We have a rental firm that hires out spraying gear to farms, and they want a battery quadcopter that sprays crops, 55 litres a load. Plan on 1,200 a year. It'll be flown by someone new every week, in gloves, in mud, and put down hard. It should take a landing at three times its loaded weight without bending. It gets hosed down every evening, and what it sprays eats metal.

With its battery in it should weigh no more than 45 kg. Their chargers are for 68.4 V packs. Full thrust should be twice what it needs to hover loaded. It has to put out 14 L/min, and one charge must spray a whole tank at that rate with two minutes left for getting there and back. The pilot needs a picture, from straight ahead to straight down. It must hold its height over the crop, keep to planned lines and notice obstacles ahead.

For the van it has to pack into 1,250 x 800 x 1,000 mm, not counting the propeller blades. Packing it, changing the battery and taking the tank out to rinse must all go without tools. I'd like it to stand on its own in every state of packing, with or without battery and tank. It must refuse to take off if anything that packs away isn't locked. The filling hole should be at least 120 mm across. And when somebody flies a corner into a tree, the firm's workshop should be able to change that corner without opening the electronics in the body.

## Design

## What the load and the field ask for

I count on 51.5 kg with the battery (13.5 kg of pack, about 38 kg of the rest). That is over the target, so I size with it. Take-off mass is 51.5 + 55 = 106.5 kg.

- Hover: 106.5 x 9.81 / 4 = 261 N a rotor. Full thrust: 500 N.
- Longest arm: 500 N x 0.785 m = 393 N m at its hinge.
- Landing at three times the weight: 784 N a foot.
- Spraying: 55 / 14 = 3.9 min, plus 2 min of travel.

## Main choices

| Question | Chosen | Alternative | Why it loses |
|---|---|---|---|
| Rotor | 1,380 mm | 1,000 mm | Ideal hover power goes with 1/diameter: 38 % more |
| Frame | Rails rise 10° to the nose | Level | Folded arms overlap; side by side, each flank grows by a 134 mm motor pod, to about 1,000 mm overall |
| Tank | Drops in from above | Slung below | The craft must be lifted off its tank |
| Hinge axis | Two short bolts | One through bolt | It stands in the way of leads and hose |
| Arm lock | Over-centre lever | Screwed collar | Half tightened, it looks shut |

The 10° slope sets the front hinges 109 mm above the rear ones, so the folded arms pass one above the other into springy clips. The hinge axes lean 6°. Open, the front arms slope down and the rear arms up, which brings the rotors to one height. Neighbouring discs clear by about 165 mm.

## Getting 393 N m through a hinge that folds

The arm is a 45 x 41 mm carbon tube. At the mouth of its socket it sees 500 N x 678 mm / 2,780 mm³ = 122 MPa.

The holder turns on two bolts with 12 mm journals, one from above and one from below. The bushes are about 55 mm apart, so each takes up to 7.1 kN. Each bolt's 10 mm tip stands in an ear inside the bracket's cheek. This gives double shear, and the tip bends to 3.2 kN x 4.4 mm / 98 mm³ = 144 MPa. Between the tips 29.6 mm stay free, and leads and hose cross the axis there.

Four M6 screws hold the bracket through the hollow rail. Crush sleeves let them be tightened fully and act as dowels. Full thrust puts about 4 kN of tension on a screw, against 10 kN of preload, and 2.4 kN of shear on a sleeve.

The lever goes 4° past dead centre and an index plunger locks it there. A sensor in the tube sees the lever's magnet only when the arm is out and latched; otherwise take-off is blocked.

## Drives against their loads

| Axis | Needs | Has |
|---|---|---|
| Rotor, hover | 2.2 kW ideal / 0.69 at 2,020 rpm: 15 N m | 18 N m rated |
| Rotor, full thrust | 5.8 kW ideal / 0.69 at 2,800 rpm: 29 N m | 29 N m peak |
| Arm, latched | 29 N m of rotor torque + 393 N m x sin 4.5°, as thrust leans off the hinge's axis: 60 N m at worst | 1,200 N x 63 mm = 76 N m |
| Spray disc, 5 L/min | 0.083 kg/s x (67.5 m/s)² = 380 W | 500 W |
| Pump, 8 L/min | 0.7 bar in the lines | 0.9 bar |
| Camera tilt | 45 g x 39 m/s² x 10 mm = 0.018 N m | 0.04 N m |

Drive is direct, without reducers. Two 6003 bearings carry each rotor. A motor peaks at 9,730 W / 68.4 V = 142 A; its controller allows 200 A.

At 2,800 rpm a 0.53 kg blade, with its centre of mass about 0.26 m out, pulls 12 kN. Its eye turns on a steel bush between two 6 mm plates, with an aluminium liner to spread the pressure. The blades fold on these pivots.

## Keeping liquid where it belongs

The tank holds 57.9 L, so 5 % stays air. It hangs between rails 330 mm apart and rests on four load cells on top of them. Pumps and level sensor sit on welded bosses, so no screw pierces the wall under the liquid. Each side has its own pump, flow channel with shut-off valve, and nozzle under a rear arm. Liquid flows round a 316 sleeve that keeps the nozzle motor dry and cools it.

## Current, signals and two sealed tubs

Four rotors at 2.2 kW ideal and 56 % overall efficiency draw 15.7 kW, or 230 A. A 30 Ah pack used to 80 % lasts 6.3 min at that rate.

The pack plugs down onto two 600 A blades. Two copper bars lead on to the motor sockets, so no motor current crosses the distribution board. Bars and distribution board lie in a gasketed rear tub; flight controller and receiver lie in a front one. Motor signals, 12 V modules, load cells and pack data each have their own kind of plug.

Leads and hoses run inside the arm tubes, through the hinges and into the hollow frame, with 60 mm of slack in each tube. The leads unplug at the pod, except the latch sensor's, which parts at the hinge.

## Standing on four feet

Each skid is one 25 x 1.5 mm tube. A foot stands about 108 mm from the outermost point of its bend: 784 N x 108 mm / 614 mm³ = 138 MPa, against about 275 MPa yield. If only two feet take the landing, it is 276 MPa and the tube bends: it needs a thicker wall. Crossbars stop the leaning legs from spreading.

## Materials and processes at 1,200 a year

The volume carries moulds and die-casting dies. Flat metal pieces are laser-cut, which needs no stamping die.

| Pieces | Material | Process and what it asks |
|---|---|---|
| Rails, cross members | 6061-T6 | Extruded; thickened where tapped |
| Hinge brackets | 6061-T6 | Milled on five axes; pocket corners rounded for the cutter |
| Holders, levers, pods, bells, leg mounts | A380 | Die-cast; draft, stock on machined faces |
| Pivot bolts, latch pins, shafts, blade bushes | 420 stainless | Turned; shaft seats ground |
| Blades and cores | PA6-GF30 | Moulded in two shots, to avoid thick sections |
| Trays, tees, guides, stalks, discs | PA6-GF30 | Moulded |
| Nozzle housing; tank's caps | PP-GF30; PP | Moulded |
| Nose, rear cover | ASA | Moulded |
| Tank; necks, bosses | HDPE | Rotomoulded; moulded and spin-welded on |
| Hub plates | 6061-T6 | Laser-cut, pivots reamed |
| Cradle, camera bracket, lids | 5052-H32 | Laser-cut, bent where needed |
| Skids | 6061-T6 | Bent soft, then aged |
| Bus bars | Copper | Laser-cut, tinned |

Arm tubes, stators, magnet rings, controllers, battery, pumps, radars, camera and connectors are bought.

## Assembly and service

Leads go into rails and cross members while their ends are open. Frame, rear tub, legs, arms, front tub, tank, battery and propellers follow. The tank lifts out after two self-closing couplings and one plug are pulled; the battery after one plunger. An arm comes off once its leads are unplugged, its hose is pulled, and the latch lever's pin and the pivot bolts are drawn.

## Check against the brief

| Target | Verdict |
|---|---|
| 55 L | Met: 57.9 L with air |
| 45 kg with battery | **Missed**: about 51.5 kg. 6.5 kg must come off, and what toes, thicker skids and plug joints add: the draw falls as the tank empties, so a smaller pack that still gives 4 x 142 + 20 = 588 A has to be worked out, then lighter pods and frame |
| 68.4 V | Met |
| Twice hover thrust | **Missed**: 500 / 261 = 1.9, through the extra mass; without it 500 / 245 = 2.04, so close that the thrust must be measured |
| 14 L/min | 16 L/min by the pumps' rating; to be tested |
| One tank a charge, plus 2 min | 6.3 min against 5.9; to be tested, and again with the smaller pack |
| Picture, height, lines, obstacles | Tilt runs from 10° above level to straight down; two radars and RTK fitted; to be tested |
| Packed size | Met: about 1,100 x 730 x 865 mm |
| No tools | Met: levers, plungers, couplings and plug work by hand. In gloves and mud, with a knob of only 13 mm on the latch: to be tested |
| Stands in every state | **Missed** with tank and battery both out: arms must then fold in diagonal pairs. With only the battery out the margin is thin; to be tested. The folded spray discs hang only about 40 mm ahead of the front legs, so low toes must reach out beneath them, and behind the rear feet too; how far has to be worked out, and they add weight |
| No take-off unlocked | Arm sensors fitted; to be tested. **Missed** for the battery: its plunger can rest drawn back, and needs a sensor too |
| Filling hole | Met: 146 mm inside the strainer |
| Hard landing | Skids hold on paper on four feet, **missed** on two until their wall is thicker; mounts, tees and toes to be tested |
| Hosing, chemicals | To be tested |
| Corner changed, body shut | Met for arm, motor and nozzle; **missed** for a lead torn inside the frame, which means opening a tub. Each lead must get a plug joint in the arm's root, like the latch sensor's, that pulls apart before the lead tears; its room and its grip have to be checked |

Weak spots, all still open:

- The hinge bracket sees an estimated 145 MPa in one fillet at full thrust, and if it breaks the craft falls. Die-cast A380 yields at 160 MPa, so the bracket is milled from 6061-T6: 275 / 145 = 1.9, at a higher price. That leaves out fatigue: the fillet's life has to be worked out, and its radius enlarged if it falls short.
- Full thrust uses all of the motor's peak torque, by an estimated efficiency. A stronger motor, or a propeller that asks less of it, has to be chosen before release.
- Above about 5 L/min a nozzle must run slower, so its drops get coarser. At 14 L/min each gives 7, so the firm must tell us what drop size its crops need.
- With the battery out and both rear arms folded, the centre of mass is only an estimated 4 mm inside the front feet, until the skids have their toes.
- Blade flutter must be tested up to 3,200 rpm.

The model below has no smaller pack, lighter pods and frame, motor or propeller that leaves torque to spare, thicker skids, toes, plug joints or sensor on the battery's plunger yet. All of them must be made before its release; without the toes a craft could tip.

design.py (build123d, millimetres) builds the pieces and their assembly, and ends with product, the parts list, where each made piece names the folder of its shop programs. Its other words: bodies: what moves as one, the first standing still; joins: how the copies of a body hold; joints: a tree, each at 0 in the pose drawn; stops: copies that meet at the end of a range; loops: pins that close a linkage; cables: drawn only; order: each copy with the way it comes from, and how far; show: about six seconds of the product at work; yearly: how many are made in a year; spec: the ratings, loads, sizes and flows of such a product; drives: what moves each axis; tools: tool points with their payload; balances: it walks, flies, swims or balances. Part 1 of 5:

FILE: design.py
"""Spraying quadcopter: 55 L drop-in tank, four folding arms, two centrifugal nozzles."""

import functools
from math import acos, atan2, cos, degrees, hypot, pi, radians, sin, sqrt, tan

from build123d import *


SIDES = (1, -1)
X, Y, Z = Vector(1, 0, 0), Vector(0, 1, 0), Vector(0, 0, 1)
PITCH = {3: 0.5, 4: 0.7, 5: 0.8, 6: 1.0, 8: 1.25, 10: 1.5}  # ISO metric coarse
CLEAR = {3: 3.4, 4: 4.5, 5: 5.5, 6: 6.6, 8: 8.4}
WASHERS = {4: (9, 4.3, 0.8), 6: (12, 6.4, 1.6), 8: (16, 8.4, 1.6)}  # ISO 7089: outside, bore, thickness
SPRING_WASHERS = {4: (9, 4.3, 1), 5: (11, 5.3, 1.2), 6: (14, 6.4, 1.5)}  # DIN 6796, pressed flat
SEALING_WASHER = (7, 3.2, 0.5)
STOCK, LEAD_IN = 0.5, 0.5  # left on cast faces that are machined; chamfer of a bore

# Frame. Its own coordinates lie midway between the hinges; the rails rise toward the nose.
FRAME = Location((0, -4, 537), (-10, 0, 0))
RAIL_X, RAIL_W, RAIL_H, RAIL_END = 175, 20, 70, 372
RAIL_WEB, RAIL_WALL, RAIL_CHORD, RAIL_RIB = 2, 3, 7, 8  # the webs thicken where they are tapped, and a rib in each chord takes its screws
RAIL_TOP, RAIL_IN, RAIL_OUT = RAIL_H / 2, RAIL_X - RAIL_W / 2, RAIL_X + RAIL_W / 2
CROSS_W, CROSS_H, CROSS_WALL, CROSS_EXIT_X, HOSE_EXIT_X = 54, 52, 2, 70, 120
BOLT_U, BOLT_Z, CABLE_WAY, RAIL_WAY, HOSE_WAY = 20, 19, 25, 32, 19  # bracket bolts and the cable holes between them
SLEEVE_D, SLEEVE_BORE, SLEEVE_SPIGOT, SLEEVE_PLAY = 12, 6.5, 2.5, 0.04

# Fold hinge. Its coordinates: origin on the pivot, X along the open arm, Y toward the lever.
PIVOT_X, PIVOT_Y, HINGE_TILT, ARM_HEADING, FOLD = 219, 314, 16, 42, 128
FLANGE_BACK, FLANGE_T, FLANGE_FILLET = RAIL_OUT - PIVOT_X, 8.5, 4
CHEEK_IN, CHEEK_OUT, STOP_Y, STOP_T, STOP_END = 31, 38.5, 39, 6.5, 31
EAR_ROOT, EAR_IN, EAR_OUT, EAR_END, EAR_SIDES, EAR_FILLET = 9.5, 14.8, 22.8, 11.5, (-11.5, 9.4), 2.4  # an ear inside each cheek holds the trunnion's tip
PIVOT_D, PIVOT_TIP_D, PIVOT_SEAT_D, PIVOT_HEAD_D, PIVOT_HEAD_T, PIVOT_HEAD_Z, END_PLAY = 12, 10, 16, 31, 2, CHEEK_OUT - STOCK, 0.1
PIVOT_SCREW_R = 12
PIVOT_BUSH_D, PIVOT_BUSH_L, PIVOT_COLLAR_D, PIVOT_COLLAR_T = 14, 7, 20, 1  # flanged bushes to ISO 3547
HOLDER_H, HOLDER_SIDE, HOLDER_END, SOCKET_D, SOCKET_END = CHEEK_IN - PIVOT_COLLAR_T - END_PLAY / 2, -19, 48, 54, 107
HOLDER_WAY_H, HOLDER_WALL_X, HOLDER_RIM_X, HOLDER_RIM = 24, 16, 44, 4
TUBE_D, TUBE_WALL, TUBE_Y, TUBE_START, TUBE_BOLT_X = 45, 2, 10, 47, 90
PIN_D, LEVER_PIN_D, PIN_PLAY = 8, 6, 0.04
LEVER_PIVOT, LINK_PIVOT = Vector(42, 56), Vector(68, 55.5)
LEVER_LENGTH, PAST_CENTRE, LEVER_H, LEVER_TIP_H, LUG_H = 96, 4, 18, 8.5, 12.5
LEVER_ANGLE = degrees(atan2(LINK_PIVOT.Y - LEVER_PIVOT.Y, LINK_PIVOT.X - LEVER_PIVOT.X)) - PAST_CENTRE
KNEE = LEVER_PIVOT + Vector(LEVER_LENGTH, 0).rotate(Axis.Z, LEVER_ANGLE)


def stud_heading(fold):
    """The direction of the latch's stud against its arm, once the lever has been lifted and the arm folded so far."""
    span, stud = LINK_PIVOT.rotate(Axis.Z, -fold) - LEVER_PIVOT, (KNEE - LINK_PIVOT).length
    return degrees(atan2(span.Y, span.X) + acos((LEVER_LENGTH**2 - span.length**2 - stud**2) / (2 * span.length * stud))) + fold


STUD_FLATS, STUD_ANGLE = 6, degrees(atan2(KNEE.Y - LINK_PIVOT.Y, KNEE.X - LINK_PIVOT.X))
LATCH_SWING = round(stud_heading(FOLD) - STUD_ANGLE, 1)
# Index plungers: thread, its length, pin, stroke, knob
LATCH_PLUNGER, PACK_PLUNGER = (6, 4.5, 4, 4, 13), (10, 11, 6, 5, 20)
CATCH, MAGNET_AT = Vector(33, -7), Vector(86, -11)  # the plunger and the magnet on the lever
CATCH_ON_HOLDER = LEVER_PIVOT + CATCH.rotate(Axis.Z, LEVER_ANGLE)
SENSOR_D, SENSOR_L, SENSOR_X = 8, 7.5, round((LEVER_PIVOT + MAGNET_AT.rotate(Axis.Z, LEVER_ANGLE)).X)
SENSOR_JOINT, NOZZLE_JOINT = (7, 28), (9, 40)  # in-line connectors: diameter and length
CLIP_REACH, CLIP_W, CLIP_JAW, CLIP_SCREWS = 233, 28, 13, [(0, -20), (-9, 22), (9, 22)]

# Motor pod. Its coordinates: origin where the motor axis meets the tube's, X outward, Z up.
FRONT_ARM, REAR_ARM = 745, 785
POD_R, POD_HALF_W, POD_BACK, POD_TOP, POD_BOTTOM, POD_GAP, POD_WALL = 67, 50, -134, 44, -30, 0.5, 2
TUBE_END = -62
CLAMP_SCREWS = [(x, s * 31) for x in (-114, -72) for s in SIDES]
TUBE_SCREW = Vector(-102, 32, 10)  # the head's seat of the side screws that pin the pod to its tube; between the clamp's screws
ESC_X, ESC_TOP, FIN_TOP = -103, 62, 77
COVER_SCREWS = [(ESC_X + a * 24.5, s * 43.5) for a in SIDES for s in SIDES]
ESC_SCREWS = [(ESC_X, s * 29) for s in SIDES]
MOTOR_SEAT, MOTOR_SCREWS = 28, [(a * 17, s * 17) for a in SIDES for s in SIDES]
MOTOR_FLANGE_D, MOTOR_PILOT, MOTOR_SEAT_T = 59, 2.5, 8
MOTOR_SEAT_D = MOTOR_FLANGE_D + 0.06  # centres the motor
MOTOR_D, RING_Z, RING_TOP, SPIGOT_D, BELL_TOP, HUB_Z = 130, 45, 82, 124, 91, 106
STATOR_D, STATOR_BORE, STATOR_Z, STATOR_H = 118, 50, 46, 32
SHAFT_D, BEARING_D, BEARING_W, BEARINGS_Z = 17, 35, 10, (34, 68)  # bearings 6003
SHAFT_SEAT_D, SHAFT_HEAD_D, SHAFT_WASHER = 20, 24, (22, 8.4, 2)
HUB_SCREWS = [(a * 19, s * 11) for a in SIDES for s in SIDES]
HUB_T, HUB_END_R, BLADE_PIVOT, ROOT_R, ROOT_T, WASHER_D, WASHER_T = 6, 22, 56, 30, 20, 52, 1
BUSH_D, BUSH_SPIGOT_D, ROOT_PLAY, DRAG_RING, DRAG_CORD, DRAG_GROOVE = 16, 12, 0.1, 32, 2.5, 1.9
LINER_D, LINER_BORE = 24, BUSH_D + 0.05
BLADE_Z = HUB_Z + HUB_T + WASHER_T + ROOT_T / 2
# Blade stations from its pivot: x, leading edge, trailing edge, thickness, pitch angle, droop.
BLADE = [(0, 26, -26, 14.5, 0, 0), (22, 29, -32, 14.5, 1, 0), (45, 31, -43, 15, 10, 0), (70, 32, -62, 15, 14, 0), (100, 33, -78, 14, 16, 0),
         (145, 33, -92, 13, 16, 0), (200, 32, -96, 12, 16, 0), (250, 31, -89, 11, 14.5, 0), (300, 29, -78, 10, 13, 0), (360, 27, -70, 8.5, 11.5, 0),
         (420, 25, -65, 7.5, 10.5, 0), (480, 23, -61, 6, 9.5, 0), (535, 20, -57, 5, 9, 0), (572, 18, -55, 4, 8.5, 0), (596, 12, -56, 3.5, 8.5, 2),
         (616, -16, -62, 3, 8.5, 7), (632, -52, -69, 2, 8.5, 14)]
AEROFOIL = [(0, 0, 0, 0), (0.02, 1.55, 1.1, 0.008), (0.25, 1.3, 1.3, 0.03), (0.6, 0.05, 1.1, 0.012), (1, 0, 0, 0)]  # poles: share of the chord, thickness of wing and root, camber
BLADE_LAND, BLADE_FOLD, GATE_LAND = 1, (-119, 123), 0.4
CORE_END, CORE_SHARE, CORE_NOSE, CORE_KEYS = 480, 0.4, 4, [(x, 12) for x in range(60, 420, 80)]
CORE_R, CORE_T, CORE_WEB, CORE_GROOVES = 26, 12, 4.5, [(11, 15.5), (19, 22.5)]  # its eye is ribbed in rings

# Nozzle, in the pod's coordinates.
STALK_X, STALK_SCREWS = 5, [(5 + a * 14, s * 13) for a in SIDES for s in SIDES]
NOZZLE_X, NOZZLE_TOP, NOZZLE_BOTTOM, NOZZLE_R, INLET_X = 76, -176, -242, 26, -42
GASKET_T, GASKET_GAP = 1.5, 1.15  # collars round the screws stop the lid there
NOZZLE_SCREWS, NOZZLE_EAR, NOZZLE_EAR_T, NOZZLE_BOSS_H = [(x, s * y) for x, y in ((20.5, 20.5), (-20.5, 20.5), (INLET_X, 14)) for s in SIDES], 9.6, 3, 9
DISC_D, DISC_Z = 86, -262

# Landing gear.
SKID_D, SKID_WALL, SKID_BEND, SKID_Z, LEG_LEAN = 25, 1.5, 80, 20, 11
FRONT_LEG_Y, REAR_LEG_Y, LEG_OFFSET, LEG_DROP, LEG_SCREW_Y, LEG_BOLT_DROP = -325, 310, 8.5, 75, 24, 24
SKID_RUN = [(-448, SKID_Z), (-215, SKID_Z), (-118, 143), (95, 143), (190, SKID_Z), (474, SKID_Z)]  # corners of the runner: y, z
FOOT_Y, FOOT_L, CROSSBAR_D, CROSSBAR_Z, CROSSBAR_SHORT = (-320, 314), 54, 22, 306, 18
TEE_SCREWS, TEE_BOLT_X, TEE_BOLT_SEAT = [(-25, 17.5), (-21, -17.5)], -46, 14.6

# Nose, in the frame's coordinates. Sections: y, then x and z of the roof edge, shoulder, cheek and chin.
WALL = 2.5
NOSE = [(-503, 76, 16, 88, 7, 88, -6, 76, -15), (-492, 90, 36, 112, 20, 108, -22, 90, -36), (-466, 100, 66, 166, 34, 150, -56, 110, -74),
        (-440, 102, 87, 177, 38, 161, -78, 126, -97), (-412, 103, 106, 184, 43, 172, -92, 140, -116), (-374, 104, 127, 190, 52, 183, -94, 146, -119),
        (-325, 106, 149, 193, 66, 186, -96, 148, -122), (-230, 109, 156, 197, 84, 190, -99, 151, -126)]
NOSE_PANEL = [(-484, 44, 47), (-466, 58, 60), (-440, 62, 80), (-412, 59, 99), (-374, 54, 120), (-325, 48, 142), (-300, 46, 146)]  # y, half width, floor
LAMP_POCKET = [(-404, 126, 157, -62, 6), (-424, 114, 159, -102, 14), (-520, 60, 167, -150, 50)]  # y, x from and to, z from and to
NOSE_RIM = [(-374, -140), (-374, 56), (-238, 60), (-238, 87), (-322, 150), (-322, 175)]
LAMP_X, LAMP_Z, LAMP_SCREW_Z = 142, -26, 22
NOSE_SCREWS = [(s * x, z) for x, z in ((86, 106), (135, -74)) for s in SIDES]
ANTENNA_Y, ANTENNA_IN, ANTENNA_SCREW_Y = -329, 14, 17

# Bays, in the frame's coordinates
BULKHEAD_T, TRAY_Z, TRAY_T, BOARD_Z, BOARD_T, STANDOFF_L, LID_STANDOFF_L, DECK_T, PAD_T = 4, -41, 3, -30, 1.6, 30, 35, 1.5, 4
TRAY_FRONT, FRONT_BOARD_Y, FRONT_BOARD = -464, -420, (150, 60)
CONTROLLER_X, RECEIVER_X = -22, 38
FRONT_BOARD_SCREWS = [(a * 68, s * 23) for a in SIDES for s in SIDES]
RADAR_Y, RADAR_SCREW_X, CAMERA_Y, CAMERA_Z, GIMBAL_X, GIMBAL_SCREWS_X, SHEET_T = -449, 20, -420, -134, 30, (-12, 14), 2
REAR_BOARD_Y, REAR_BOARD, REAR_BOARD_Z, TUB_SCREWS_Y = 386, (236, 62), -26, (351, 364)
REAR_BOARD_SCREWS = [(a * x, s * 25) for a in SIDES for x in (52, 112) for s in SIDES]
SEAL_T, FOAM_SQUEEZE, RUBBER_SQUEEZE, PILLAR_L = 2, 0.6, 0.4, 75
BAY_LID_Z, FRONT_LID_Z = REAR_BOARD_Z + BOARD_T + PILLAR_L, BOARD_Z + BOARD_T + STANDOFF_L + DECK_T + LID_STANDOFF_L  # the pillars stop the lids
TUB_TOP, FRONT_TUB_TOP = BAY_LID_Z - SEAL_T + FOAM_SQUEEZE, FRONT_LID_Z - SEAL_T + FOAM_SQUEEZE
FRONT_HARNESS_Z, LAMP_LEAD, CAMERA_LEAD_Y, CAMERA_GROMMET_D = -10, (-388, -14), -388, 14
HARNESS_Z, LEAD_GROMMETS, LEAD_GROMMET_D, TANK_PLUG = 11, [(140, 380), (-140, 364)], 11, (-140, 386)  # each hole passes the plugs of its leads
COVER_Z, COVER_FRONT, COVER_BACK, COVER_LUG_Y, COVER_SCREW_X, COVER_SCREW_Z = RAIL_TOP + SHEET_T, 220, 430, 211, 80, 44
CHANNEL_Z, SOCKET_Y, SOCKET_BODY, SOCKET_SCREW_X = 58, REAR_BOARD_Y, (56, 30), 37
PLUG_Z, PLUG_ENTRY, POLE_X, POLE_FOOT, FOOT_SCREWS_X = CHANNEL_Z + 14, 18, 19, (30, 14, 8), (-9.5, 9.5)
DATA_PIN_D, DATA_ENTRY, DATA_PINS_Y = 2, 9, (-9, -3, 3, 9)
BAR, BAR_Y, POWER_SOCKET_X, TERMINAL_X, TERMINAL, TERMINAL_PIN = (172, 14, 3), 10, {-1: 50, 1: 78}, 64, (10, 10, 12), (1.6, 3.4, 1.9)  # pin: diameter, length, its hole
BAR_Z, TERMINALS = REAR_BOARD_Z + BOARD_T + TERMINAL[2], [(a * TERMINAL_X, -s * BAR_Y) for s in SIDES for a in SIDES]
TERMINAL_PINS = [(a * 4, s * 4) for a in SIDES for s in SIDES]
BATTERY_Y, BATTERY, BATTERY_Z, CRADLE_L, CRADLE_HALF_W, CRADLE_SCREWS_Y, GUIDE_W = 194, (256, 150, 285), -175, 138, 130, (137, 250), 30
RIB_X, GUIDE_PLAY, GUIDE_FLARE, GUIDE_STRAIGHT, GUIDE_H, GUIDE_BACK, GUIDE_HALF_L, GUIDE_FOOT_T = 134, 0.3, 8, 20, 34, 145.5, 27, 4
GUIDE_SCREWS, PACK_CATCH_Z = [(154.5, s * 19.5) for s in SIDES], 14
CELLS_Y, CELL_SCREWS_Y, CELL_PAD, CELL_H, LINK_ANTENNA_Y, LINK_SCREW_Y = (-170, 10), (-27, -11), (12, 35), 23, -45, 22
CELL_FOOT, CELL_SADDLE, CELL_LEAD_Y = 9, 14.5, -48
HANDLE_GAP, HANDLE_WELL, HANDLE_T = 36, 14, 10  # room for a gloved hand, part of it sunk into the pack

# Tank, in the frame's coordinates: each facet as a point and its outward normal, mirrored across x = 0.
TANK_WALL, TANK_R, BOSS_R, TANK_BLEND, TANK_SEAT = 3, 12, 5, 3, RAIL_TOP + 17
TANK_HALF_W, TANK_FRONT = 159, -275  # about 6 from rails, cross member and battery, for the moulding's 1 % and its bulge when full
TANK_UPPER = [((0, 0, TANK_SEAT), (0, 0, -1)), ((190, 0, 60), (1, 0, 0.03)), ((0, -316, 140), (0, -1, 0.03)), ((0, 113, 60), (0, 1, 0.03)),
              ((0, -316, 164), (0, -0.48, 1)), ((0, 0, 200), (0, 0.24, 1)), ((146, -190, 200), (0.9, -0.2, 0.39)), ((146, -190, 207), (0.3, 0.18, 0.94)),
              ((90, -316, 100), (0.72, -0.69, 0.03)), ((190, 68, 60), (0.7, 0.7, 0.05))]
TANK_RIDGE = [((0, 0, 100), (0, 0, -1)), ((52, 0, 175), (1, 0, 0.2)), ((0, -312, 140), (0, -1, 0.1)), ((0, -245, 0), (0, 1, 0)), ((0, -316, 176), (0, -0.6, 1)), ((0, 0, 207), (0, 0, 1))]
TANK_CHANNEL = [((0, 0, -110), (0, 0, 1)), ((0, 0, -300), (0, 0, -1)), ((20, TANK_FRONT + 11, -200), (1, 0.5, 0.03)), ((0, TANK_FRONT + 11, -200), (0, 1, 0.018)), ((0, -320, 0), (0, -1, 0))]
SUMP_FACET = ((154, 0, -226), (0.8, 0, -0.6))
TANK_BACK, OUTLET_FACET = ((0, 111, 50), (0, 1, -0.009)), ((0, 108, -266), (0, 0.79, -0.61))
TANK_LOWER = [((0, 0, 90), (0, 0, 1)), ((TANK_HALF_W, 0, 50), (1, 0, -0.009)), ((0, TANK_FRONT, 50), (0, -1, -0.009)), TANK_BACK, ((TANK_HALF_W, 96, 50), (0.7, 0.7, -0.009)),
              SUMP_FACET, ((0, -272, -220), (0, -0.42, -0.91)), ((104, -272, -210), (0.66, -0.45, -0.6)), OUTLET_FACET]
# Grooves that keep the back and the sides from bulging, each with its place; pockets that place the tank fore and aft on its load cells
TANK_GROOVE = [((0, -10, -20), (0, -0.7, 0.7)), ((0, 0, -400), (0, 0, -1)), ((8, -10, 0), (1, -0.6, 0.01)), ((0, -10, 0), (0, -1, 0.018)), ((0, 40, 0), (0, 1, 0))]
TANK_GROOVES = [((s * x, y, 0), -s * turn) for x, y, turn in ((66, TANK_BACK[0][1], 0), (TANK_HALF_W, -100, 90)) for s in SIDES]
TANK_POCKET = [((0, 0, RAIL_TOP + CELL_H), (0, 0, 1)), ((0, 0, 0), (0, 0, -1)), ((220, 0, 0), (1, 0, 0)),
               ((0, CELL_PAD[0] - 3.5, RAIL_TOP + CELL_H), (0, -1, 0.7)), ((0, CELL_PAD[1] + 3.5, RAIL_TOP + CELL_H), (0, 1, 0.7))]
FILLER, RIDGE_X = Plane((-63, -202, 228), z_dir=(-0.21, -0.19, 0.96)), -45
FILLER_BOSS_D, NECK_D, NECK_H, NECK_BORE, CAP_D, CAP_T = 179, 172, 30, 150, 188, 3
# Bayonet: six lugs; angles of the cap's lug when shut, and of the neck's stop, land and ramp
LUGS, CAP_LUG, LUG_STOP, LUG_LAND, LUG_RAMP, LUG_R, LUG_Z, LUG_RISE = range(0, 360, 60), (9, 21), 6, 23, 45, 89.6, 25.5, 2.5
CAP_TURN = LUGS[1] + LUG_STOP - CAP_LUG[1]
BREATHER_D, BREATHER_Y = 10, 30
OUTLET_PITCH, NECK_LEAD, NECK_FLANGE_T, COLLAR_H, RUN_OUT, CAP_MOUTH, SPIGOT_T = 3, 2, 4, 6, 5, 4.5, 2
OUTLET_DOWN, OUTLET_D, OUTLET_H, OUTLET_BORE, ELBOW_X = 80, 64, 28, 40, 12
PUMP_Y, PUMP_DOWN, PUMP_SCREW_Y = -6, 66, 29
LEVEL_DOWN, METER_Y, METER_SCREW_X = 26, 53, 30


def outline(points, plane=Plane.XY):
    """A polygon on a plane; a third number rounds that corner."""
    area = sum(a[0] * b[1] - a[1] * b[0] for a, b in zip(points, [*points[1:], points[0]]))
    with BuildSketch(plane) as sketch:
        Polygon(*[p[:2] for p in (points if area > 0 else points[::-1])], align=None)
        for x, y, radius in (p for p in points if len(p) > 2):
            fillet(sketch.vertices().sort_by_distance((x, y, 0))[0], radius)
    return sketch.sketch


def about_x(half):
    """Corners on both sides of the sketch's x axis."""
    return [*half, *[(p[0], -p[1], *p[2:]) for p in half[::-1]]]


def about_y(half):
    """Corners on both sides of the sketch's y axis."""
    return [*half, *[(-p[0], *p[1:]) for p in half[::-1]]]


def across(y):
    """The plane at y, with x and z as the sketch's axes; its normal is -y."""
    return Plane.XZ.offset(-y)


def sector(inner, outer, start, end, z):
    """A piece of a ring between two angles."""
    with BuildSketch(Plane.XY.offset(z)) as ring_piece:
        Circle(outer)
        Circle(inner, mode=Mode.SUBTRACT)
        add(outline([(0, 0), *[tuple(Vector(2 * outer, 0).rotate(Axis.Z, angle))[:2] for angle in (start, end)]]), mode=Mode.INTERSECT)
    return ring_piece.sketch


def drafted(sketch, height, angle, mode=Mode.ADD):
    """Extrudes a sketch, narrowing by the draft angle; a negative height goes against its normal."""
    for face in sketch.faces():
        plane = Plane(face.center(), z_dir=face.normal_at())
        solid = Solid.extrude_taper(face.transform_shape(plane.forward_transform), Z * abs(height), angle)
        add(plane * (solid if height > 0 else solid.mirror(Plane.XY)), mode=mode)


def post(at, way, d, length, draft=0.0, mode=Mode.ADD):
    """A round boss or hole from a point along a direction, narrowing by the draft angle."""
    plane = Plane(at, z_dir=way)
    add(Solid.make_cone(d / 2, d / 2 - length * tan(radians(draft)), length, plane) if draft else Solid.make_cylinder(d / 2, length, plane), mode=mode)


def block(x, y, z, mode=Mode.ADD):
    """A box between two values on each axis."""
    add(Solid.make_box(*(abs(b - a) for a, b in (x, y, z)), Plane((min(x), min(y), min(z)))), mode=mode)


def turned(profile, mode=Mode.ADD):
    """Revolves corners (radius, z) about Z."""
    revolve(outline(profile, Plane.XZ), Axis.Z, mode=mode)


def spun(profile, plane):
    """A solid of corners (radius, height) about a plane's normal."""
    return plane * Solid.revolve(outline(profile, Plane.XZ).face(), 360, Axis.Z)


def chamfered(r, z0, z1, c=0.4):
    """The side of a pin with a lead-in at both ends."""
    return [(r - c, z0), (r, z0 + c), (r, z1 - c), (r - c, z1)]


def drilled(at, along, d, depth, **more):
    """A drilled hole; depth is that of its full diameter."""
    return {"at": tuple(Vector(at)), "along": tuple(Vector(along).normalized()), "d": d, "depth": depth, **more}


def tapped(at, along, size, depth):
    """A tapped hole, drilled three pitches deeper than its thread."""
    return drilled(at, along, round(size - PITCH[size] + 0.01, 1), depth + 3 * PITCH[size], tap=size, tap_depth=depth)


def bore(holes):
    """Cuts drilled, reamed, bored and tapped holes, each with its drill's point."""
    cutters = []
    for hole in holes:
        r, depth = hole.get("ream", hole.get("bore", hole["d"])) / 2, hole["depth"]
        mouth = [(hole["tap"] / 2, -1), (hole["tap"] / 2, hole["tap_depth"]), (r, hole["tap_depth"])] if "tap" in hole else [(r, -1)]
        face = outline([(0, -1), *mouth, (r, depth), (0, depth + r * tan(radians(31)))], Plane.XZ).face()
        cutters.append(Plane(hole["at"], z_dir=hole["along"]) * Solid.revolve(face, 360, Axis.Z))
    for cutter in cutters:
        add(cutter, mode=Mode.SUBTRACT)


def faceted(facets, radius, inset=0.0):
    """The body behind all facets and their mirror images, with rounded edges; inset gives the room inside a wall."""
    core = Solid.make_box(1200, 1200, 1200, Plane((-600, -600, -600)))
    for point, normal in facets:
        for s in SIDES if normal[0] else (1,):
            way = Vector(s * normal[0], *normal[1:]).normalized()
            core = core.split(Plane(Vector(s * point[0], *point[1:]) - way * radius, z_dir=way), Keep.BOTTOM)
    return core.offset_3d([], radius - inset, kind=Kind.ARC)


def blend(builder, radius):
    """Rounds the edges where the last feature meets the piece, always in the same order."""
    fillet(sorted(builder.edges(Select.NEW), key=lambda edge: [round(v, 1) for v in edge @ 0.5]), radius)


def at(point, up=Z):
    """The place of a screw or pin: its seat, and the way its head faces."""
    return Plane(point, z_dir=up).location


# ---------------------------------------------------------------- frame

OUTWARD = Vector(1, 0).rotate(Axis.Z, -ARM_HEADING)  # square to the rail, in the hinge's coordinates
ALONG_RAIL = OUTWARD.rotate(Axis.Z, -90)


def on_flange(out, along, z=0.0):
    return OUTWARD * out + ALONG_RAIL * along + Z * z


def hinge_place(sx, sy):
    """A hinge in the frame's coordinates; the same pieces serve all four corners, turned over for two of them."""
    arm = (sx * cos(radians(ARM_HEADING)), sy * sin(radians(ARM_HEADING)), 0)
    return Location((sx * PIVOT_X, sy * PIVOT_Y, 0), (HINGE_TILT, 0, 0)) * Plane((0, 0, 0), x_dir=arm, z_dir=(0, 0, sx * sy)).location


def spot(place, *point):
    return (place * Pos(*point)).position


def heading(place, way):
    return spot(place, *way) - place.position


BOLTS = [(a * BOLT_U, s * BOLT_Z) for a in SIDES for s in SIDES]
CLIP_DROP = CLIP_REACH * tan(radians(HINGE_TILT))
CLIP_OUT = -FLANGE_BACK + TUBE_Y / sin(radians(FOLD - ARM_HEADING)) + CLIP_REACH / tan(radians(FOLD - ARM_HEADING))


def clip_place(sx, sy):
    """Front arms fold into a clip above the rail, rear arms into one below it."""
    y = sy * (PIVOT_Y - CLIP_REACH / cos(radians(HINGE_TILT)))
    return Location((sx * RAIL_OUT, y, 0), (HINGE_TILT, 0, 0)) * Plane((0, 0, 0), x_dir=(sx, 0, 0), z_dir=(0, 0, -sy)).location


def rail_holes():
    side = lambda p: (RAIL_W / 2, p.Y, p.Z)
    holes = [drilled(side(spot(hinge_place(1, sy), *on_flange(0, 0))), -X, RAIL_WAY, RAIL_W + 1) for sy in SIDES]
    holes += [drilled(side(spot(hinge_place(1, sy), *on_flange(0, u, z))), -X, SLEEVE_D - 0.2, RAIL_W + 2, ream=SLEEVE_D) for sy in SIDES for u, z in BOLTS]
    holes += [tapped(side(spot(clip_place(1, sy), 0, y, z)), -X, 4, RAIL_W + 2) for sy in SIDES for y, z in CLIP_SCREWS]
    top = [(4, y + dy) for y in CELLS_Y for dy in CELL_SCREWS_Y] + [(4, ANTENNA_Y + s * ANTENNA_SCREW_Y) for s in SIDES]
    top += [(4, COVER_LUG_Y)] + [(5, y) for y in CRADLE_SCREWS_Y]
    bottom = [(5, y + s * LEG_SCREW_Y) for y in (FRONT_LEG_Y, REAR_LEG_Y) for s in SIDES]
    bottom += [(4, y) for y in TUB_SCREWS_Y] + [(4, LINK_ANTENNA_Y + s * LINK_SCREW_Y) for s in SIDES]
    holes += [tapped((0, y, s * RAIL_TOP), -s * Z, size, RAIL_CHORD + 2) for s, row in ((1, top), (-1, bottom)) for size, y in row]
    holes += [drilled((0, y + CELL_LEAD_Y, RAIL_TOP), -Z, LEAD_GROMMET_D, RAIL_CHORD + 1) for y in CELLS_Y]
    return holes + [tapped((0, -RAIL_END, s * (RAIL_TOP - RAIL_CHORD / 2)), Y, 4, 10) for s in SIDES]


def rail_section():
    """Full thrust bends it to 25 MPa."""
    thin, thick, floor, rib = RAIL_W / 2 - RAIL_WEB, RAIL_W / 2 - RAIL_WALL, RAIL_TOP - RAIL_CHORD / 2, RAIL_TOP - RAIL_CHORD
    quarter = [(thin, RAIL_WAY / 2 + 0.6), (thick, RAIL_WAY / 2 + 1.6), (thick, floor, 1), (RAIL_RIB / 2, floor, 1), (RAIL_RIB / 2, rib, 1)]
    with BuildSketch() as section:
        RectangleRounded(RAIL_W, RAIL_H, 1.5)
        add(outline(about_x(about_y(quarter))), mode=Mode.SUBTRACT)
    return section.sketch


def make_side_rail():
    with BuildPart() as rail:
        extrude(Plane.XZ * rail_section(), RAIL_END, both=True)
        bore(rail_holes())
    return rail.part


def cross_section():
    """A duct for the cables, with a screw port in each corner"""
    ports = [(a * BOLT_U, s * BOLT_Z) for a in SIDES for s in SIDES]
    with BuildSketch() as duct:
        Rectangle(CROSS_W - 2 * CROSS_WALL, CROSS_H - 2 * CROSS_WALL)
        with Locations(*[(1.1 * u, 1.1 * z) for u, z in ports]):
            RectangleRounded(15, 15, 5, mode=Mode.SUBTRACT)
    with BuildSketch() as section:
        RectangleRounded(CROSS_W, CROSS_H, 7)
        add(duct.sketch, mode=Mode.SUBTRACT)
        with Locations(*ports):
            Circle(2.5, mode=Mode.SUBTRACT)
    return section.sketch


def cross_holes():
    holes = [tapped((e * RAIL_IN, a * BOLT_U, s * BOLT_Z), -e * X, 6, 22) for e in SIDES for a in SIDES for s in SIDES]
    holes += [drilled((s * CROSS_EXIT_X, CROSS_W / 2, 0), -Y, CABLE_WAY, 4) for s in SIDES]
    return holes + [drilled((s * HOSE_EXIT_X, 0, e * CROSS_H / 2), -e * Z, HOSE_WAY, 4) for s in SIDES for e in SIDES]


def make_cross_member():
    with BuildPart() as member:
        extrude(Plane.YZ * cross_section(), RAIL_IN, both=True)
        bore(cross_holes())
    return member.part


SLEEVE_L = RAIL_W + SLEEVE_SPIGOT
SLEEVE = chamfered((SLEEVE_D - SLEEVE_PLAY) / 2, 0, SLEEVE_L, 0.3)


def make_crush_sleeve():
    """Carries a bracket bolt's 10 kN across the hollow rail, and stands in the bracket as a dowel that takes 2.4 kN at full thrust"""
    with BuildPart() as sleeve:
        turned([(SLEEVE_BORE / 2, 0), *SLEEVE, (SLEEVE_BORE / 2, SLEEVE_L)])
    return sleeve.part


# ---------------------------------------------------------------- fold hinge and latch

FLANGE = Plane(on_flange(FLANGE_BACK + FLANGE_T, 0), x_dir=ALONG_RAIL, z_dir=OUTWARD)  # x along the rail, y along the pivot
BRACKET_HOLES = [drilled(on_flange(FLANGE_BACK, u, z), OUTWARD, CLEAR[6], FLANGE_T + 1) for u, z in BOLTS]
BRACKET_HOLES += [drilled(on_flange(FLANGE_BACK, 0), OUTWARD, CABLE_WAY, FLANGE_T + 1)]
PIVOT_HOLES = [drilled((0, 0, s * PIVOT_HEAD_Z), -s * Z, PIVOT_SEAT_D - 0.5, PIVOT_HEAD_Z - CHEEK_IN + 1, ream=PIVOT_SEAT_D) for s in SIDES]
EAR_HOLE = drilled((0, 0, EAR_OUT), -Z, PIVOT_TIP_D - 0.2, 2 * EAR_OUT + 1, ream=PIVOT_TIP_D)
CHEEK_HOLES = [tapped(on_flange(0, e * PIVOT_SCREW_R, s * PIVOT_HEAD_Z), -s * Z, 4, PIVOT_HEAD_Z - CHEEK_IN + 1.5) for s in SIDES for e in SIDES]
LUG_HOLE = drilled(LEVER_PIVOT + Z * LUG_H, -Z, LEVER_PIN_D - 0.2, 2 * LUG_H + 2, ream=LEVER_PIN_D)
ON_RAIL = Plane(FLANGE.origin, x_dir=FLANGE.y_dir, z_dir=FLANGE.x_dir)  # x along the pivot, y out of the flange


def bracket_ears():
    """They stand between the bolts' washers, and thicken toward their roots on both sides of the cable way."""
    height, lean = EAR_END - FLANGE_BACK - FLANGE_T, tan(radians(1.1))
    near, far = EAR_SIDES
    plan = [(near - 5, -1), (near - 5, 0), (near, 0, EAR_FILLET), (near + height * lean, height, 10), (far - height * lean, height, 6), (far - 12 * lean, 12, 30), (far + 1.2, 3.4, 8), (far + 3, 0, 3), (far + 6, 0), (far + 6, -1)]
    side = [(EAR_ROOT - 3, -1), (EAR_ROOT - 3, 0), (EAR_ROOT, 0, EAR_FILLET), (EAR_IN + 0.3, height / 2), (EAR_IN + height * lean, height), (EAR_OUT - height * lean, height),
            (EAR_OUT - 8 * lean, 8, 20), (EAR_OUT + 1.2, 0, EAR_FILLET), (EAR_OUT + 4, 0), (EAR_OUT + 4, -1)]
    with BuildPart() as ears:
        for s in SIDES:
            extrude(outline([(s * p[0], *p[1:]) for p in side], ON_RAIL), 20, both=True)
        extrude(outline(plan, Plane(FLANGE.origin, x_dir=ALONG_RAIL, z_dir=Z)), CHEEK_IN, both=True, mode=Mode.INTERSECT)
        post(FLANGE.origin, OUTWARD, CABLE_WAY + 3.4, height, -1.1, Mode.SUBTRACT)  # the way and the seat of the cable's bush
    return ears.part


@functools.cache
def bracket_gap():
    """The room between the cheeks and round the ears, which widens outward and is rounded where it meets the flange; openings for the cable way and beside it."""
    half = CHEEK_IN + 0.3
    with BuildPart() as gap:
        extrude(outline(about_y([(half, 0, FLANGE_FILLET), (half + 90 * tan(radians(1.2)), 90)]), ON_RAIL), 120, both=True)
        reach = [(-200, -200), (200, -200), (200, STOP_Y + STOP_T), (STOP_END, STOP_Y + STOP_T), (STOP_END, STOP_Y), (-200, STOP_Y)]
        extrude(outline(reach), 50, both=True, mode=Mode.INTERSECT)
        add(bracket_ears(), mode=Mode.SUBTRACT)
        post(FLANGE.offset(1).origin, -OUTWARD, CABLE_WAY - 2 * STOCK, FLANGE_T + 2.4, 1.5)
        for s in SIDES:
            drafted(outline(about_x([(s * 17, 8, 2), (s * 28, 8, 2)]), FLANGE), -FLANGE_T / 2, 5)
    return gap.part


def ear_core(s):
    """It thins the flange behind an ear and hollows the ear's root, to lighten it"""
    with BuildPart() as core:
        drafted(outline(about_y([(12, s * 13.5, 2.5), (11, s * EAR_OUT, 2.5)]), FLANGE.offset(-FLANGE_T - 3 * STOCK)), 3.5, 15)
        drafted(outline(about_y([(7.5, s * (EAR_IN + 1.7), 2), (7.5, s * (EAR_OUT - 1.7), 2)]), FLANGE.offset(-FLANGE_T)), FLANGE_T + 3, 3)
    return core.part


@functools.cache
def bracket_body():
    """The bracket before its bores are cut, with stock behind the flange."""
    back = FLANGE_BACK - 2 * STOCK
    cheek = [tuple(on_flange(back, (STOP_Y + STOP_T - back * OUTWARD.Y) / ALONG_RAIL.Y))[:2], tuple(on_flange(back, 36))[:2], (*tuple(on_flange(-19, 36))[:2], 4),
             (-8, -21, 20), (36, -20, 8), (42, -6, 8), (42, STOP_Y + STOP_T, 4)]
    pockets = [[(19, -14, 2), (36, -14, 2), (36, -2, 2), (19, -2, 2)], [(19, 2, 2), (36, 2, 2), (36, 22, 2), (16, 10, 2)], [(13.5, 13.5, 2), (36, 27, 2), (36, 39, 2), (20, 39, 2)],
               [(9.5, 15.5, 2), (16, 39, 2), (5, 39, 2), (-5, 27, 2), (-2, 18.5, 2)]]
    lug = [(16, STOP_Y + STOP_T - 2), (STOP_END - 1, STOP_Y + STOP_T - 2), (35, STOP_Y + STOP_T + 1), (50.5, 47.5, 8), (50.5, 64.5, 8), (35, 64.5, 8)]
    side = -Y.rotate(Axis.Z, -FOLD)
    with BuildPart() as rib:  # the folded holder's side lies on it
        drafted(outline(about_x([(30, CHEEK_IN + 2), (35, CHEEK_IN + 2)]), FLANGE), 10, 1.5)
        split(bisect_by=Plane(side * (0.02 - HOLDER_SIDE), z_dir=side), keep=Keep.TOP)
    with BuildPart() as bracket:
        for s in SIDES:
            drafted(outline(cheek), s * CHEEK_OUT, 1)
        add(bracket_gap(), mode=Mode.SUBTRACT)
        add(rib.part)
        for s in SIDES:
            rebate = [(s * CHEEK_OUT, -FLANGE_T - 2), (s * CHEEK_OUT, 4 - FLANGE_T), (s * (CHEEK_OUT - 3.4), 3.5 - FLANGE_T, 1), (s * (CHEEK_OUT - 3.4), -FLANGE_T - 2)]
            extrude(outline(rebate, ON_RAIL), 60, both=True, mode=Mode.SUBTRACT)  # it thins the corner between cheek and flange
            add(ear_core(s), mode=Mode.SUBTRACT)
            drafted(outline(lug), s * LUG_H, 2)
            for pocket in pockets:
                drafted(outline(pocket, Plane.XY.offset(s * CHEEK_OUT)), -s * 4, 8, Mode.SUBTRACT)
        for s in SIDES:
            drafted(outline([(22, 46.3, 2), (30.5, 46.3, 2), (35.5, 50.5, 2), (35.5, 61, 2)], Plane.XY.offset(s * LUG_H)), -s * 10.5, 2, Mode.SUBTRACT)
            post(LEVER_PIVOT + Z * s * LUG_H, -s * Z, LEVER_PIN_D - 2 * STOCK, LUG_H, 1.5, Mode.SUBTRACT)
    return bracket.part


def make_hinge_bracket():
    """Milled, as full thrust pulls it to 145 MPa in one fillet at an ear's root, and to 115 or less elsewhere; 6061-T6 yields at 275."""
    with BuildPart() as bracket:
        add(bracket_body())
        split(bisect_by=FLANGE.offset(-FLANGE_T), keep=Keep.TOP)
        for s in SIDES:
            post((0, 0, s * PIVOT_HEAD_Z), s * Z, PIVOT_HEAD_D + 1, STOCK, mode=Mode.SUBTRACT)
        bore([*BRACKET_HOLES, *PIVOT_HOLES, EAR_HOLE, LUG_HOLE, *CHEEK_HOLES])
        for u, z in BOLTS:
            post(on_flange(FLANGE_BACK, u, z), OUTWARD, SLEEVE_D, SLEEVE_SPIGOT, mode=Mode.SUBTRACT)
    return bracket.part


HOLDER_HOLES = [drilled((0, 0, HOLDER_H), -Z, PIVOT_BUSH_D - 0.5, 2 * HOLDER_H + 2, ream=PIVOT_BUSH_D),
                drilled(LINK_PIVOT + Z * HOLDER_H, -Z, PIN_D - 0.2, HOLDER_H + 14, ream=PIN_D),
                drilled(CATCH_ON_HOLDER + Z * HOLDER_H, -Z, LATCH_PLUNGER[2] + 0.6, HOLDER_H + 14),
                *(tapped((TUBE_BOLT_X, TUBE_Y, s * SOCKET_D / 2), -s * Z, 4, 6.5) for s in SIDES)]
TUBE_AXIS = Plane((0, TUBE_Y, 0), x_dir=Y, z_dir=X)
SOCKET_MOUTH, SOCKET_BORE = Vector(SOCKET_END, TUBE_Y), TUBE_D + 0.2  # 0.1 of bond line round the tube


@functools.cache
def holder_hollow():
    """The cable way, which opens toward the pivot; the side wall is cut back, so that folding doesn't sweep it over the leads."""
    with BuildPart() as hollow:
        drafted(outline(about_x([(-25.5, HOLDER_WAY_H, 3), (25.5, HOLDER_WAY_H, 3)]), TUBE_AXIS.offset(-18)), TUBE_START + 14.5, 1.2)
        drafted(outline(about_x([(-33, HOLDER_WAY_H), (-15, HOLDER_WAY_H)]), TUBE_AXIS.offset(-18)), HOLDER_WALL_X + 18, 1.2)
    return hollow.part


@functools.cache
def holder_socket():
    """The tube's socket as cored, open to the cable way."""
    with BuildPart() as socket:
        post(SOCKET_MOUTH, -X, SOCKET_BORE - STOCK, SOCKET_END - TUBE_START - STOCK, 0.8)
        post(TUBE_AXIS.offset(TUBE_START + 1).origin, -X, 38, 7, 3)
    return socket.part


@functools.cache
def holder_casting():
    """The holder as cast, with stock on top and bottom and in the tube's socket."""
    plan = [(-17.5, TUBE_Y), (-17, -8), (-8, HOLDER_SIDE), (HOLDER_END, HOLDER_SIDE), (HOLDER_END + 1, TUBE_Y), (HOLDER_END, STOP_Y), (12, STOP_Y)]
    side = about_x([(HOLDER_SIDE - 1, HOLDER_H + 0.6 * STOCK), (TUBE_Y, HOLDER_H + 2 * STOCK), (STOP_Y + 1, HOLDER_H + 0.6 * STOCK)])
    middle = (HOLDER_WALL_X + HOLDER_END) / 2 - 1
    truss = [[(middle + a * 11, s * 24, 1.2), (middle + a * 1.2, s * 24, 1.2), (middle + a * 1.2, s * 6.5, 1.2)] for a in SIDES for s in SIDES]
    truss += [[(middle + s * 12.5, 19, 1.5), (middle + s * 12.5, -19, 1.5), (middle + s * 2.5, 0, 1.5)] for s in SIDES]
    heel, crest = Vector(88, 28), LINK_PIVOT + Vector(6.5, 7)
    flank = (heel - crest).normalized().rotate(Axis.Z, 90)
    under = -Y.rotate(Axis.Z, STUD_ANGLE + LATCH_SWING - 180)
    with BuildPart() as ears:
        drafted(outline(about_x([(LINK_PIVOT.X - 11, 5.5), (LINK_PIVOT.X - 5.2, 5.5)]), across(28)), -35, 1.5)
        split(bisect_by=Plane(LINK_PIVOT + under * (STUD_FLATS / 2 + 0.02), z_dir=under), keep=Keep.TOP)  # the folded stud lies on this bridge
        for s in SIDES:
            drafted(outline([(40, s * 4), (95, s * 4), (95, s * 12.2), (40, s * 12.2)], across(28)), -35, 1.5)
        extrude(outline([(46, 28), (heel.X, heel.Y), (crest.X, crest.Y, 6.5), (LINK_PIVOT.X - 7, crest.Y, 6.5), (54, 39), (46, 38)]), 20, both=True, mode=Mode.INTERSECT)
        for s in SIDES:  # ramps that push the lever's plunger back as it shuts
            split(bisect_by=Plane(heel + s * 8.5 * Z, z_dir=flank + s * Z), keep=Keep.BOTTOM)
    with BuildPart() as gussets:
        for s in SIDES:
            drafted(outline([(HOLDER_END - 1, s * 19.6), (80, s * 19.6), (80, s * 23), (HOLDER_END - 1, s * 23)], across(22)), 22 - STOP_Y, 1.5)
        split(bisect_by=Plane((HOLDER_END, STOP_Y - 2, 0), z_dir=(1, 2, 0)), keep=Keep.BOTTOM)
    with BuildPart() as holder:
        extrude(outline(plan), 40, both=True)
        extrude(outline(side, Plane.YZ), 60, both=True, mode=Mode.INTERSECT)
        for way, reach in ((1, STOP_Y - TUBE_Y - 1), (-1, TUBE_Y - HOLDER_SIDE + 3)):
            drafted(outline(about_x([(HOLDER_RIM_X - 2 * STOCK, HOLDER_H + HOLDER_RIM, 1), (HOLDER_END + 1, HOLDER_H + HOLDER_RIM, 1)]), across(TUBE_Y)), -way * reach, 1.2)
        post(TUBE_AXIS.offset(TUBE_START - 3).origin, X, SOCKET_D, SOCKET_END - TUBE_START + 3)
        add([ears.part, gussets.part])
        add(holder_hollow(), mode=Mode.SUBTRACT)
        for pocket in truss:
            drafted(outline(pocket, across(HOLDER_SIDE)), -2, 8, Mode.SUBTRACT)
        add(holder_socket(), mode=Mode.SUBTRACT)
    return holder.part


def make_arm_holder():
    with BuildPart() as holder:
        add(holder_casting())
        for s in SIDES:
            block((-50, HOLDER_RIM_X), (-50, 100), (s * HOLDER_H, s * 50), Mode.SUBTRACT)
        post(SOCKET_MOUTH, -X, SOCKET_BORE, SOCKET_END - TUBE_START, mode=Mode.SUBTRACT)
        post(SOCKET_MOUTH, -X, SOCKET_BORE + 2 * LEAD_IN, 2 * LEAD_IN, 45, Mode.SUBTRACT)
        bore(HOLDER_HOLES)
    return holder.part


CATCH_SEAT, CATCH_SEAT_D = LEVER_H - 0.3, 10  # a face of the drafted cheek that is cut square for the plunger

LEVER_HOLES = [drilled((0, 0, LEVER_H), -Z, LEVER_PIN_D - 0.2, 2 * LEVER_H + 2, ream=LEVER_PIN_D),
               drilled((LEVER_LENGTH, 0, LEVER_H), -Z, PIN_D - 0.2, 2 * LEVER_H, ream=PIN_D),
               drilled(MAGNET_AT + Z * LEVER_H, -Z, 6.1, 2 * LEVER_H),
               tapped(CATCH + Z * LEVER_H, -Z, LATCH_PLUNGER[0], 2 * LEVER_H + 2)]  # plunger and magnet go into the lower cheek
LEVER_TOE, LEVER_BACK = 16.5, 11  # the toe lies on the tube just past dead centre
LEVER_TAB = [(104, 0), (105, 8), (129, 21)]
LEVER_SIDE = [(-8, 0), (-7.5, -8, 6), (CATCH.X - 12, -8), (CATCH.X - 5, -13, 5), (CATCH.X + 5, -13, 5), (CATCH.X + 12, -8), (66, -8), (80, -LEVER_TOE - 0.5, 3), (92, -LEVER_TOE + 0.7, 3),
              (103.5, -6, 4), *LEVER_TAB, (127.5, 24), (104, LEVER_BACK + 3, 8), (20, LEVER_BACK + 3, 20), (-7.5, 8, 6)]


@functools.cache
def lever_channel():
    """The room for the lugs and the stud."""
    with BuildPart() as channel:
        drafted(outline(about_x([(-20, LUG_H + 1), (42, LUG_H + 1), (84, 4.8), (140, 4.8)]), across(-20)), -20 - LEVER_BACK, 1.2)
        drafted(outline(about_x([(-20, LUG_H + 0.2), (15, LUG_H + 0.2)]), across(LEVER_BACK)), -6, 1.2)
    return channel.part


@functools.cache
def lever_casting():
    with BuildPart() as lever:
        for s in SIDES:
            drafted(outline(about_x([(-12, LEVER_H), (42, LEVER_H), (84, LEVER_TIP_H), (134, LEVER_TIP_H)]), Plane.XZ), s * 25, 1.5)
        extrude(outline(LEVER_SIDE), 20, both=True, mode=Mode.INTERSECT)
        add(lever_channel(), mode=Mode.SUBTRACT)
        drafted(outline(about_x([(44, 7, 2), (70, 3, 2)]), across(LEVER_BACK + 4.5)), 6, 6, Mode.SUBTRACT)
    return lever.part


def make_latch_lever():
    with BuildPart() as lever:
        add(lever_casting())
        bore(LEVER_HOLES)
        for s in SIDES:
            post(CATCH + s * CATCH_SEAT * Z, s * Z, CATCH_SEAT_D, 1, mode=Mode.SUBTRACT)
    return lever.part


PIN_R, LEVER_PIN_R = (PIN_D - PIN_PLAY) / 2, (LEVER_PIN_D - PIN_PLAY) / 2
PIVOT_R, PIVOT_TIP_R, PIVOT_SEAT_R = (PIVOT_D - PIN_PLAY) / 2, (PIVOT_TIP_D - PIN_PLAY / 2) / 2, (PIVOT_SEAT_D - PIN_PLAY / 2) / 2
PIVOT_TIP, PIVOT_STEP, PIVOT_SHOULDER = (z - PIVOT_HEAD_Z for z in (EAR_IN, EAR_OUT + 0.4, CHEEK_IN))
PIVOT_BOLT = [(PIVOT_TIP_R - LEAD_IN, PIVOT_TIP), (PIVOT_TIP_R, PIVOT_TIP + LEAD_IN), (PIVOT_TIP_R, PIVOT_STEP), (PIVOT_R, PIVOT_STEP + 1), (PIVOT_R, PIVOT_SHOULDER),
              (PIVOT_SEAT_R - 0.3, PIVOT_SHOULDER), (PIVOT_SEAT_R, PIVOT_SHOULDER + 0.3), (PIVOT_SEAT_R, 0), (PIVOT_HEAD_D / 2, 0), (PIVOT_HEAD_D / 2, PIVOT_HEAD_T - 0.4), (PIVOT_HEAD_D / 2 - 0.4, PIVOT_HEAD_T)]
PIVOT_PULLER_HOLE = tapped((0, 0, PIVOT_HEAD_T), -Z, 6, 7)
PIVOT_HEAD_HOLES = [drilled((0, s * PIVOT_SCREW_R, PIVOT_HEAD_T), -Z, CLEAR[4], PIVOT_HEAD_T + 1) for s in SIDES]
CLIP_GROOVE, CLIP_GROOVE_W, CLIP_GROOVE_D = -2 * LEVER_H - 0.2, 0.75, 5
LEVER_PIN = [(LEVER_PIN_R - 0.4, CLIP_GROOVE - 2.8), (LEVER_PIN_R, CLIP_GROOVE - 2.4), (LEVER_PIN_R, CLIP_GROOVE - CLIP_GROOVE_W),
             (CLIP_GROOVE_D / 2, CLIP_GROOVE - CLIP_GROOVE_W), (CLIP_GROOVE_D / 2, CLIP_GROOVE), (LEVER_PIN_R, CLIP_GROOVE), (LEVER_PIN_R, 0), (4.8, 0), (4.8, 1.6), (4.4, 2)]  # groove for a DIN 6799 clip 5
HOLDER_PIN, KNEE_PIN = chamfered(PIN_R, -11.5, 11.5), chamfered(PIN_R, -8.5, 8.5)
KNEE_FLAT, KNEE_FLAT_W = 3, 8  # seats for the stud and its screw
HOLDER_PIN_HOLE, KNEE_PIN_HOLE = tapped((PIN_R, 0, 0), -X, 4, PIN_D + 2), drilled((KNEE_FLAT, 0, 0), -X, 4.1, PIN_D)
STUD_L, STUD_THREAD, STUD_RUN_OUT = 61.5, 9, 1.1
STUD_END, STUD_HOLE = [(1.5, -STUD_THREAD), (2, 0.5 - STUD_THREAD), (2, 0)], tapped((0, 0, STUD_L), -Z, 4, 9)


def solid_of(side):
    """Closes a turned side along its axis."""
    return [(0, side[0][1]), *side, (0, side[-1][1])]


def hexagon(across_flats, z, height, mode=Mode.ADD):
    r = across_flats / sqrt(3)
    extrude(outline([(r * cos(k * pi / 3), r * sin(k * pi / 3)) for k in range(6)], Plane.XY.offset(z)), height, mode=mode)


def make_pivot_bolt():
    """A trunnion through each cheek and its ear, so that hose and leads cross the pivot's axis and fold at a radius of 33."""
    with BuildPart() as bolt:
        turned(solid_of(PIVOT_BOLT))
        bore([PIVOT_PULLER_HOLE, *PIVOT_HEAD_HOLES])
    return bolt.part


def make_lever_pin():
    with BuildPart() as pin:
        turned(solid_of(LEVER_PIN))
    return pin.part


def make_holder_pin():
    with BuildPart() as pin:
        turned(solid_of(HOLDER_PIN))
        bore([HOLDER_PIN_HOLE])
    return pin.part


def make_knee_pin():
    with BuildPart() as pin:
        turned(solid_of(KNEE_PIN))
        for s in SIDES:
            block((s * KNEE_FLAT, s * PIN_D), (-PIN_D, PIN_D), (-KNEE_FLAT_W / 2, KNEE_FLAT_W / 2), Mode.SUBTRACT)
        bore([KNEE_PIN_HOLE])
    return pin.part


def make_latch_stud():
    """Screwed out of the holder's pin until the shut lever presses the arm on its stop with about 1200 N in the stud; the knee's screw then locks it."""
    with BuildPart() as stud:
        hexagon(STUD_FLATS, 0, STUD_L)
        turned(solid_of(STUD_END))
        bore([STUD_HOLE])
    return stud.part


CLIP_HOLES, CLIP_FOOT, CLIP_FOOT_T, CLIP_WEB = [((0, y, z), X) for y, z in CLIP_SCREWS], (-28, 34), 6, 6


def make_arm_clip():
    """A springy jaw, Shore 70 D, that holds a folded arm with 75 to 100 N. A deep web leads that pull to the two upper screws, 130 N each, at under 10 MPa."""
    r, (low, high) = TUBE_D / 2, CLIP_FOOT
    heel = [(-0.3, low), (CLIP_FOOT_T, low), (CLIP_FOOT_T, high - 5), (CLIP_OUT - r, CLIP_DROP - r + 2), (CLIP_OUT - r - 4, CLIP_DROP - r + 8), (-0.3, high)]
    web = [(2, -12), (CLIP_FOOT_T + 1, -12), (CLIP_OUT + 8, CLIP_DROP - r - 9), (CLIP_OUT - r - 8, CLIP_DROP + 6), (2, high - 1)]
    with BuildSketch(Plane.XZ) as profile:
        add(outline(heel))
        with Locations((CLIP_OUT, CLIP_DROP)):
            Circle(r + CLIP_JAW)
            add(outline(about_x([(-8, 15), (13, r - 3.3), (40, r + 8)])), mode=Mode.SUBTRACT)
    with BuildSketch() as hollow:  # the jaw is cored to an H section
        SlotArc(Edge.make_circle(r + CLIP_JAW / 2 + 0.4, Plane((CLIP_OUT, CLIP_DROP)), 58, 302), 4)
    with BuildPart() as clip:
        for s in SIDES:
            drafted(profile.sketch, s * CLIP_W / 2, 0.8)
            drafted(outline(web, Plane.XZ), s * CLIP_WEB / 2, 1)
        for s in SIDES:
            drafted(across(s * CLIP_W / 2) * hollow.sketch, s * (CLIP_W - CLIP_WEB) / 2, 1, Mode.SUBTRACT)
            post((CLIP_OUT, s * CLIP_W / 2, CLIP_DROP), -s * Y, TUBE_D + 0.1 + CLIP_W * tan(radians(4.2)), CLIP_W / 2, 4.2, Mode.SUBTRACT)
        split(bisect_by=Plane.YZ, keep=Keep.TOP)
        for point, way in CLIP_HOLES:
            post(point, way, CLEAR[4] + 0.2, 7, 1, Mode.SUBTRACT)
    return clip.part


# ---------------------------------------------------------------- motor pod and propeller

def pod_plan(z, inset=0.0):
    """Round under the motor, square under its controller."""
    with BuildSketch(Plane.XY.offset(z)) as plan:
        Circle(POD_R - inset)
        add(outline(about_x([(POD_BACK + inset, POD_HALF_W - inset, 9 - inset / 2), (0, POD_HALF_W - inset)])))
        fillet(plan.vertices().filter_by(lambda v: -60 < v.X < -20), 25)
    return plan.sketch


MOUNT_HOLES = [tapped((x, y, POD_GAP), Z, 5, 13) for x, y in CLAMP_SCREWS] + [tapped((x, y, POD_TOP), -Z, 4, 11) for x, y in COVER_SCREWS]
MOTOR_HOLES = [drilled((x, y, MOTOR_SEAT), -Z, CLEAR[5], MOTOR_SEAT_T + 1) for x, y in MOTOR_SCREWS]
TUBE_SCREWS = [Vector(TUBE_SCREW.X, s * TUBE_SCREW.Y, TUBE_SCREW.Z) for s in SIDES]
TUBE_SCREW_HOLES = [tapped(seat, -s * Y, 5, 17) for s, seat in zip(SIDES, TUBE_SCREWS)]
POD_VENTS_Z, POD_PORT, POD_PANEL, POD_NOTCH = (20, 32), (14, 20, 14), (-125, -76, 1.5), (20, 3.5)  # side port: x, z, d; raised side panel: x from and to, height; width and depth


@functools.cache
def mount_underside():
    """The tube's seat, the wells of the motor's screws, and the cores of the bosses."""
    with BuildPart() as underside:
        post((POD_BACK - 30, 0, 0), X, TUBE_D, TUBE_END - POD_BACK + 30)
        for x, y in MOTOR_SCREWS:
            post((x, y, POD_GAP), Z, 11, MOTOR_SEAT - MOTOR_SEAT_T - POD_GAP, 1.5)
            post((x, y, MOTOR_SEAT - MOTOR_SEAT_T), Z, CLEAR[5] - STOCK, MOTOR_SEAT_T + MOTOR_PILOT, 1.5)
        for points, d, deep in ((COVER_SCREWS, 6.2, 25), (CLAMP_SCREWS, 3.8, 12 - POD_GAP)):
            for x, y in points:
                post((x, y, POD_GAP), Z, d, deep, 1.5)
    return underside.part


@functools.cache
def mount_casting():
    """A tub whose floor is the upper half of the tube's clamp."""
    with BuildPart() as room:
        drafted(pod_plan(POD_TOP, 3), 4.5 - POD_TOP, 1.5)
        post((POD_BACK, 0, 0), X, TUBE_D + 7, TUBE_END - POD_BACK + 1, mode=Mode.SUBTRACT)
        for points, d, top in ((CLAMP_SCREWS, 11, 12), (COVER_SCREWS, 10.6, POD_TOP), (MOTOR_SCREWS, 17, MOTOR_SEAT + MOTOR_PILOT)):
            for x, y in points:
                post((x, y, 4), Z, d, top - 4, 1.5, Mode.SUBTRACT)
        drafted(outline(about_x([(TUBE_SCREW.X + a * 8, POD_HALF_W) for a in SIDES]), Plane.XY.offset(4)), TUBE_SCREW.Z + 4, 1.5, Mode.SUBTRACT)
    with BuildPart() as mount:
        drafted(pod_plan(POD_GAP), POD_TOP - POD_GAP, 1.5)
        add(pod_panels(POD_GAP, POD_TOP - 5))
        add(room.part, mode=Mode.SUBTRACT)
        add(mount_underside(), mode=Mode.SUBTRACT)
        drafted(outline(about_x([(TUBE_END - 1, 20, 3), (-27, 20, 3)]), Plane.XY.offset(30)), -30, 2, Mode.SUBTRACT)
        for x, y in COVER_SCREWS:
            post((x, y, POD_TOP), -Z, 3.1, 9, 1.5, Mode.SUBTRACT)
        for z in POD_VENTS_Z:
            add(pod_vent(z), mode=Mode.SUBTRACT)
        for s in SIDES:
            add(pod_side_holes(s), mode=Mode.SUBTRACT)
        with BuildSketch(Plane.XY.offset(POD_TOP), mode=Mode.PRIVATE) as notches:
            with PolarLocations(POD_R - 3, 8, -105, 210, endpoint=True):
                Rectangle(10, POD_NOTCH[0])
        drafted(notches.sketch, -POD_NOTCH[1], 5, Mode.SUBTRACT)
    return mount.part


def pod_panels(start, end):
    """The raised panels beside the controller, from the pod's joint up or down."""
    back, front, proud = POD_PANEL
    corner = end - (9 if end > start else -6)
    with BuildPart() as panels:
        drafted(outline(about_x([(back, POD_HALF_W + proud, 1.5), (front, POD_HALF_W + proud, 1.5)]), Plane.XY.offset(start)), end - start, 1.5)
        extrude(outline([(back - 1, start), (back - 1, corner), (back + 9, end), (front - 9, end), (front + 1, corner), (front + 1, start)], Plane.XZ), POD_R, both=True, mode=Mode.INTERSECT)
    return panels.part
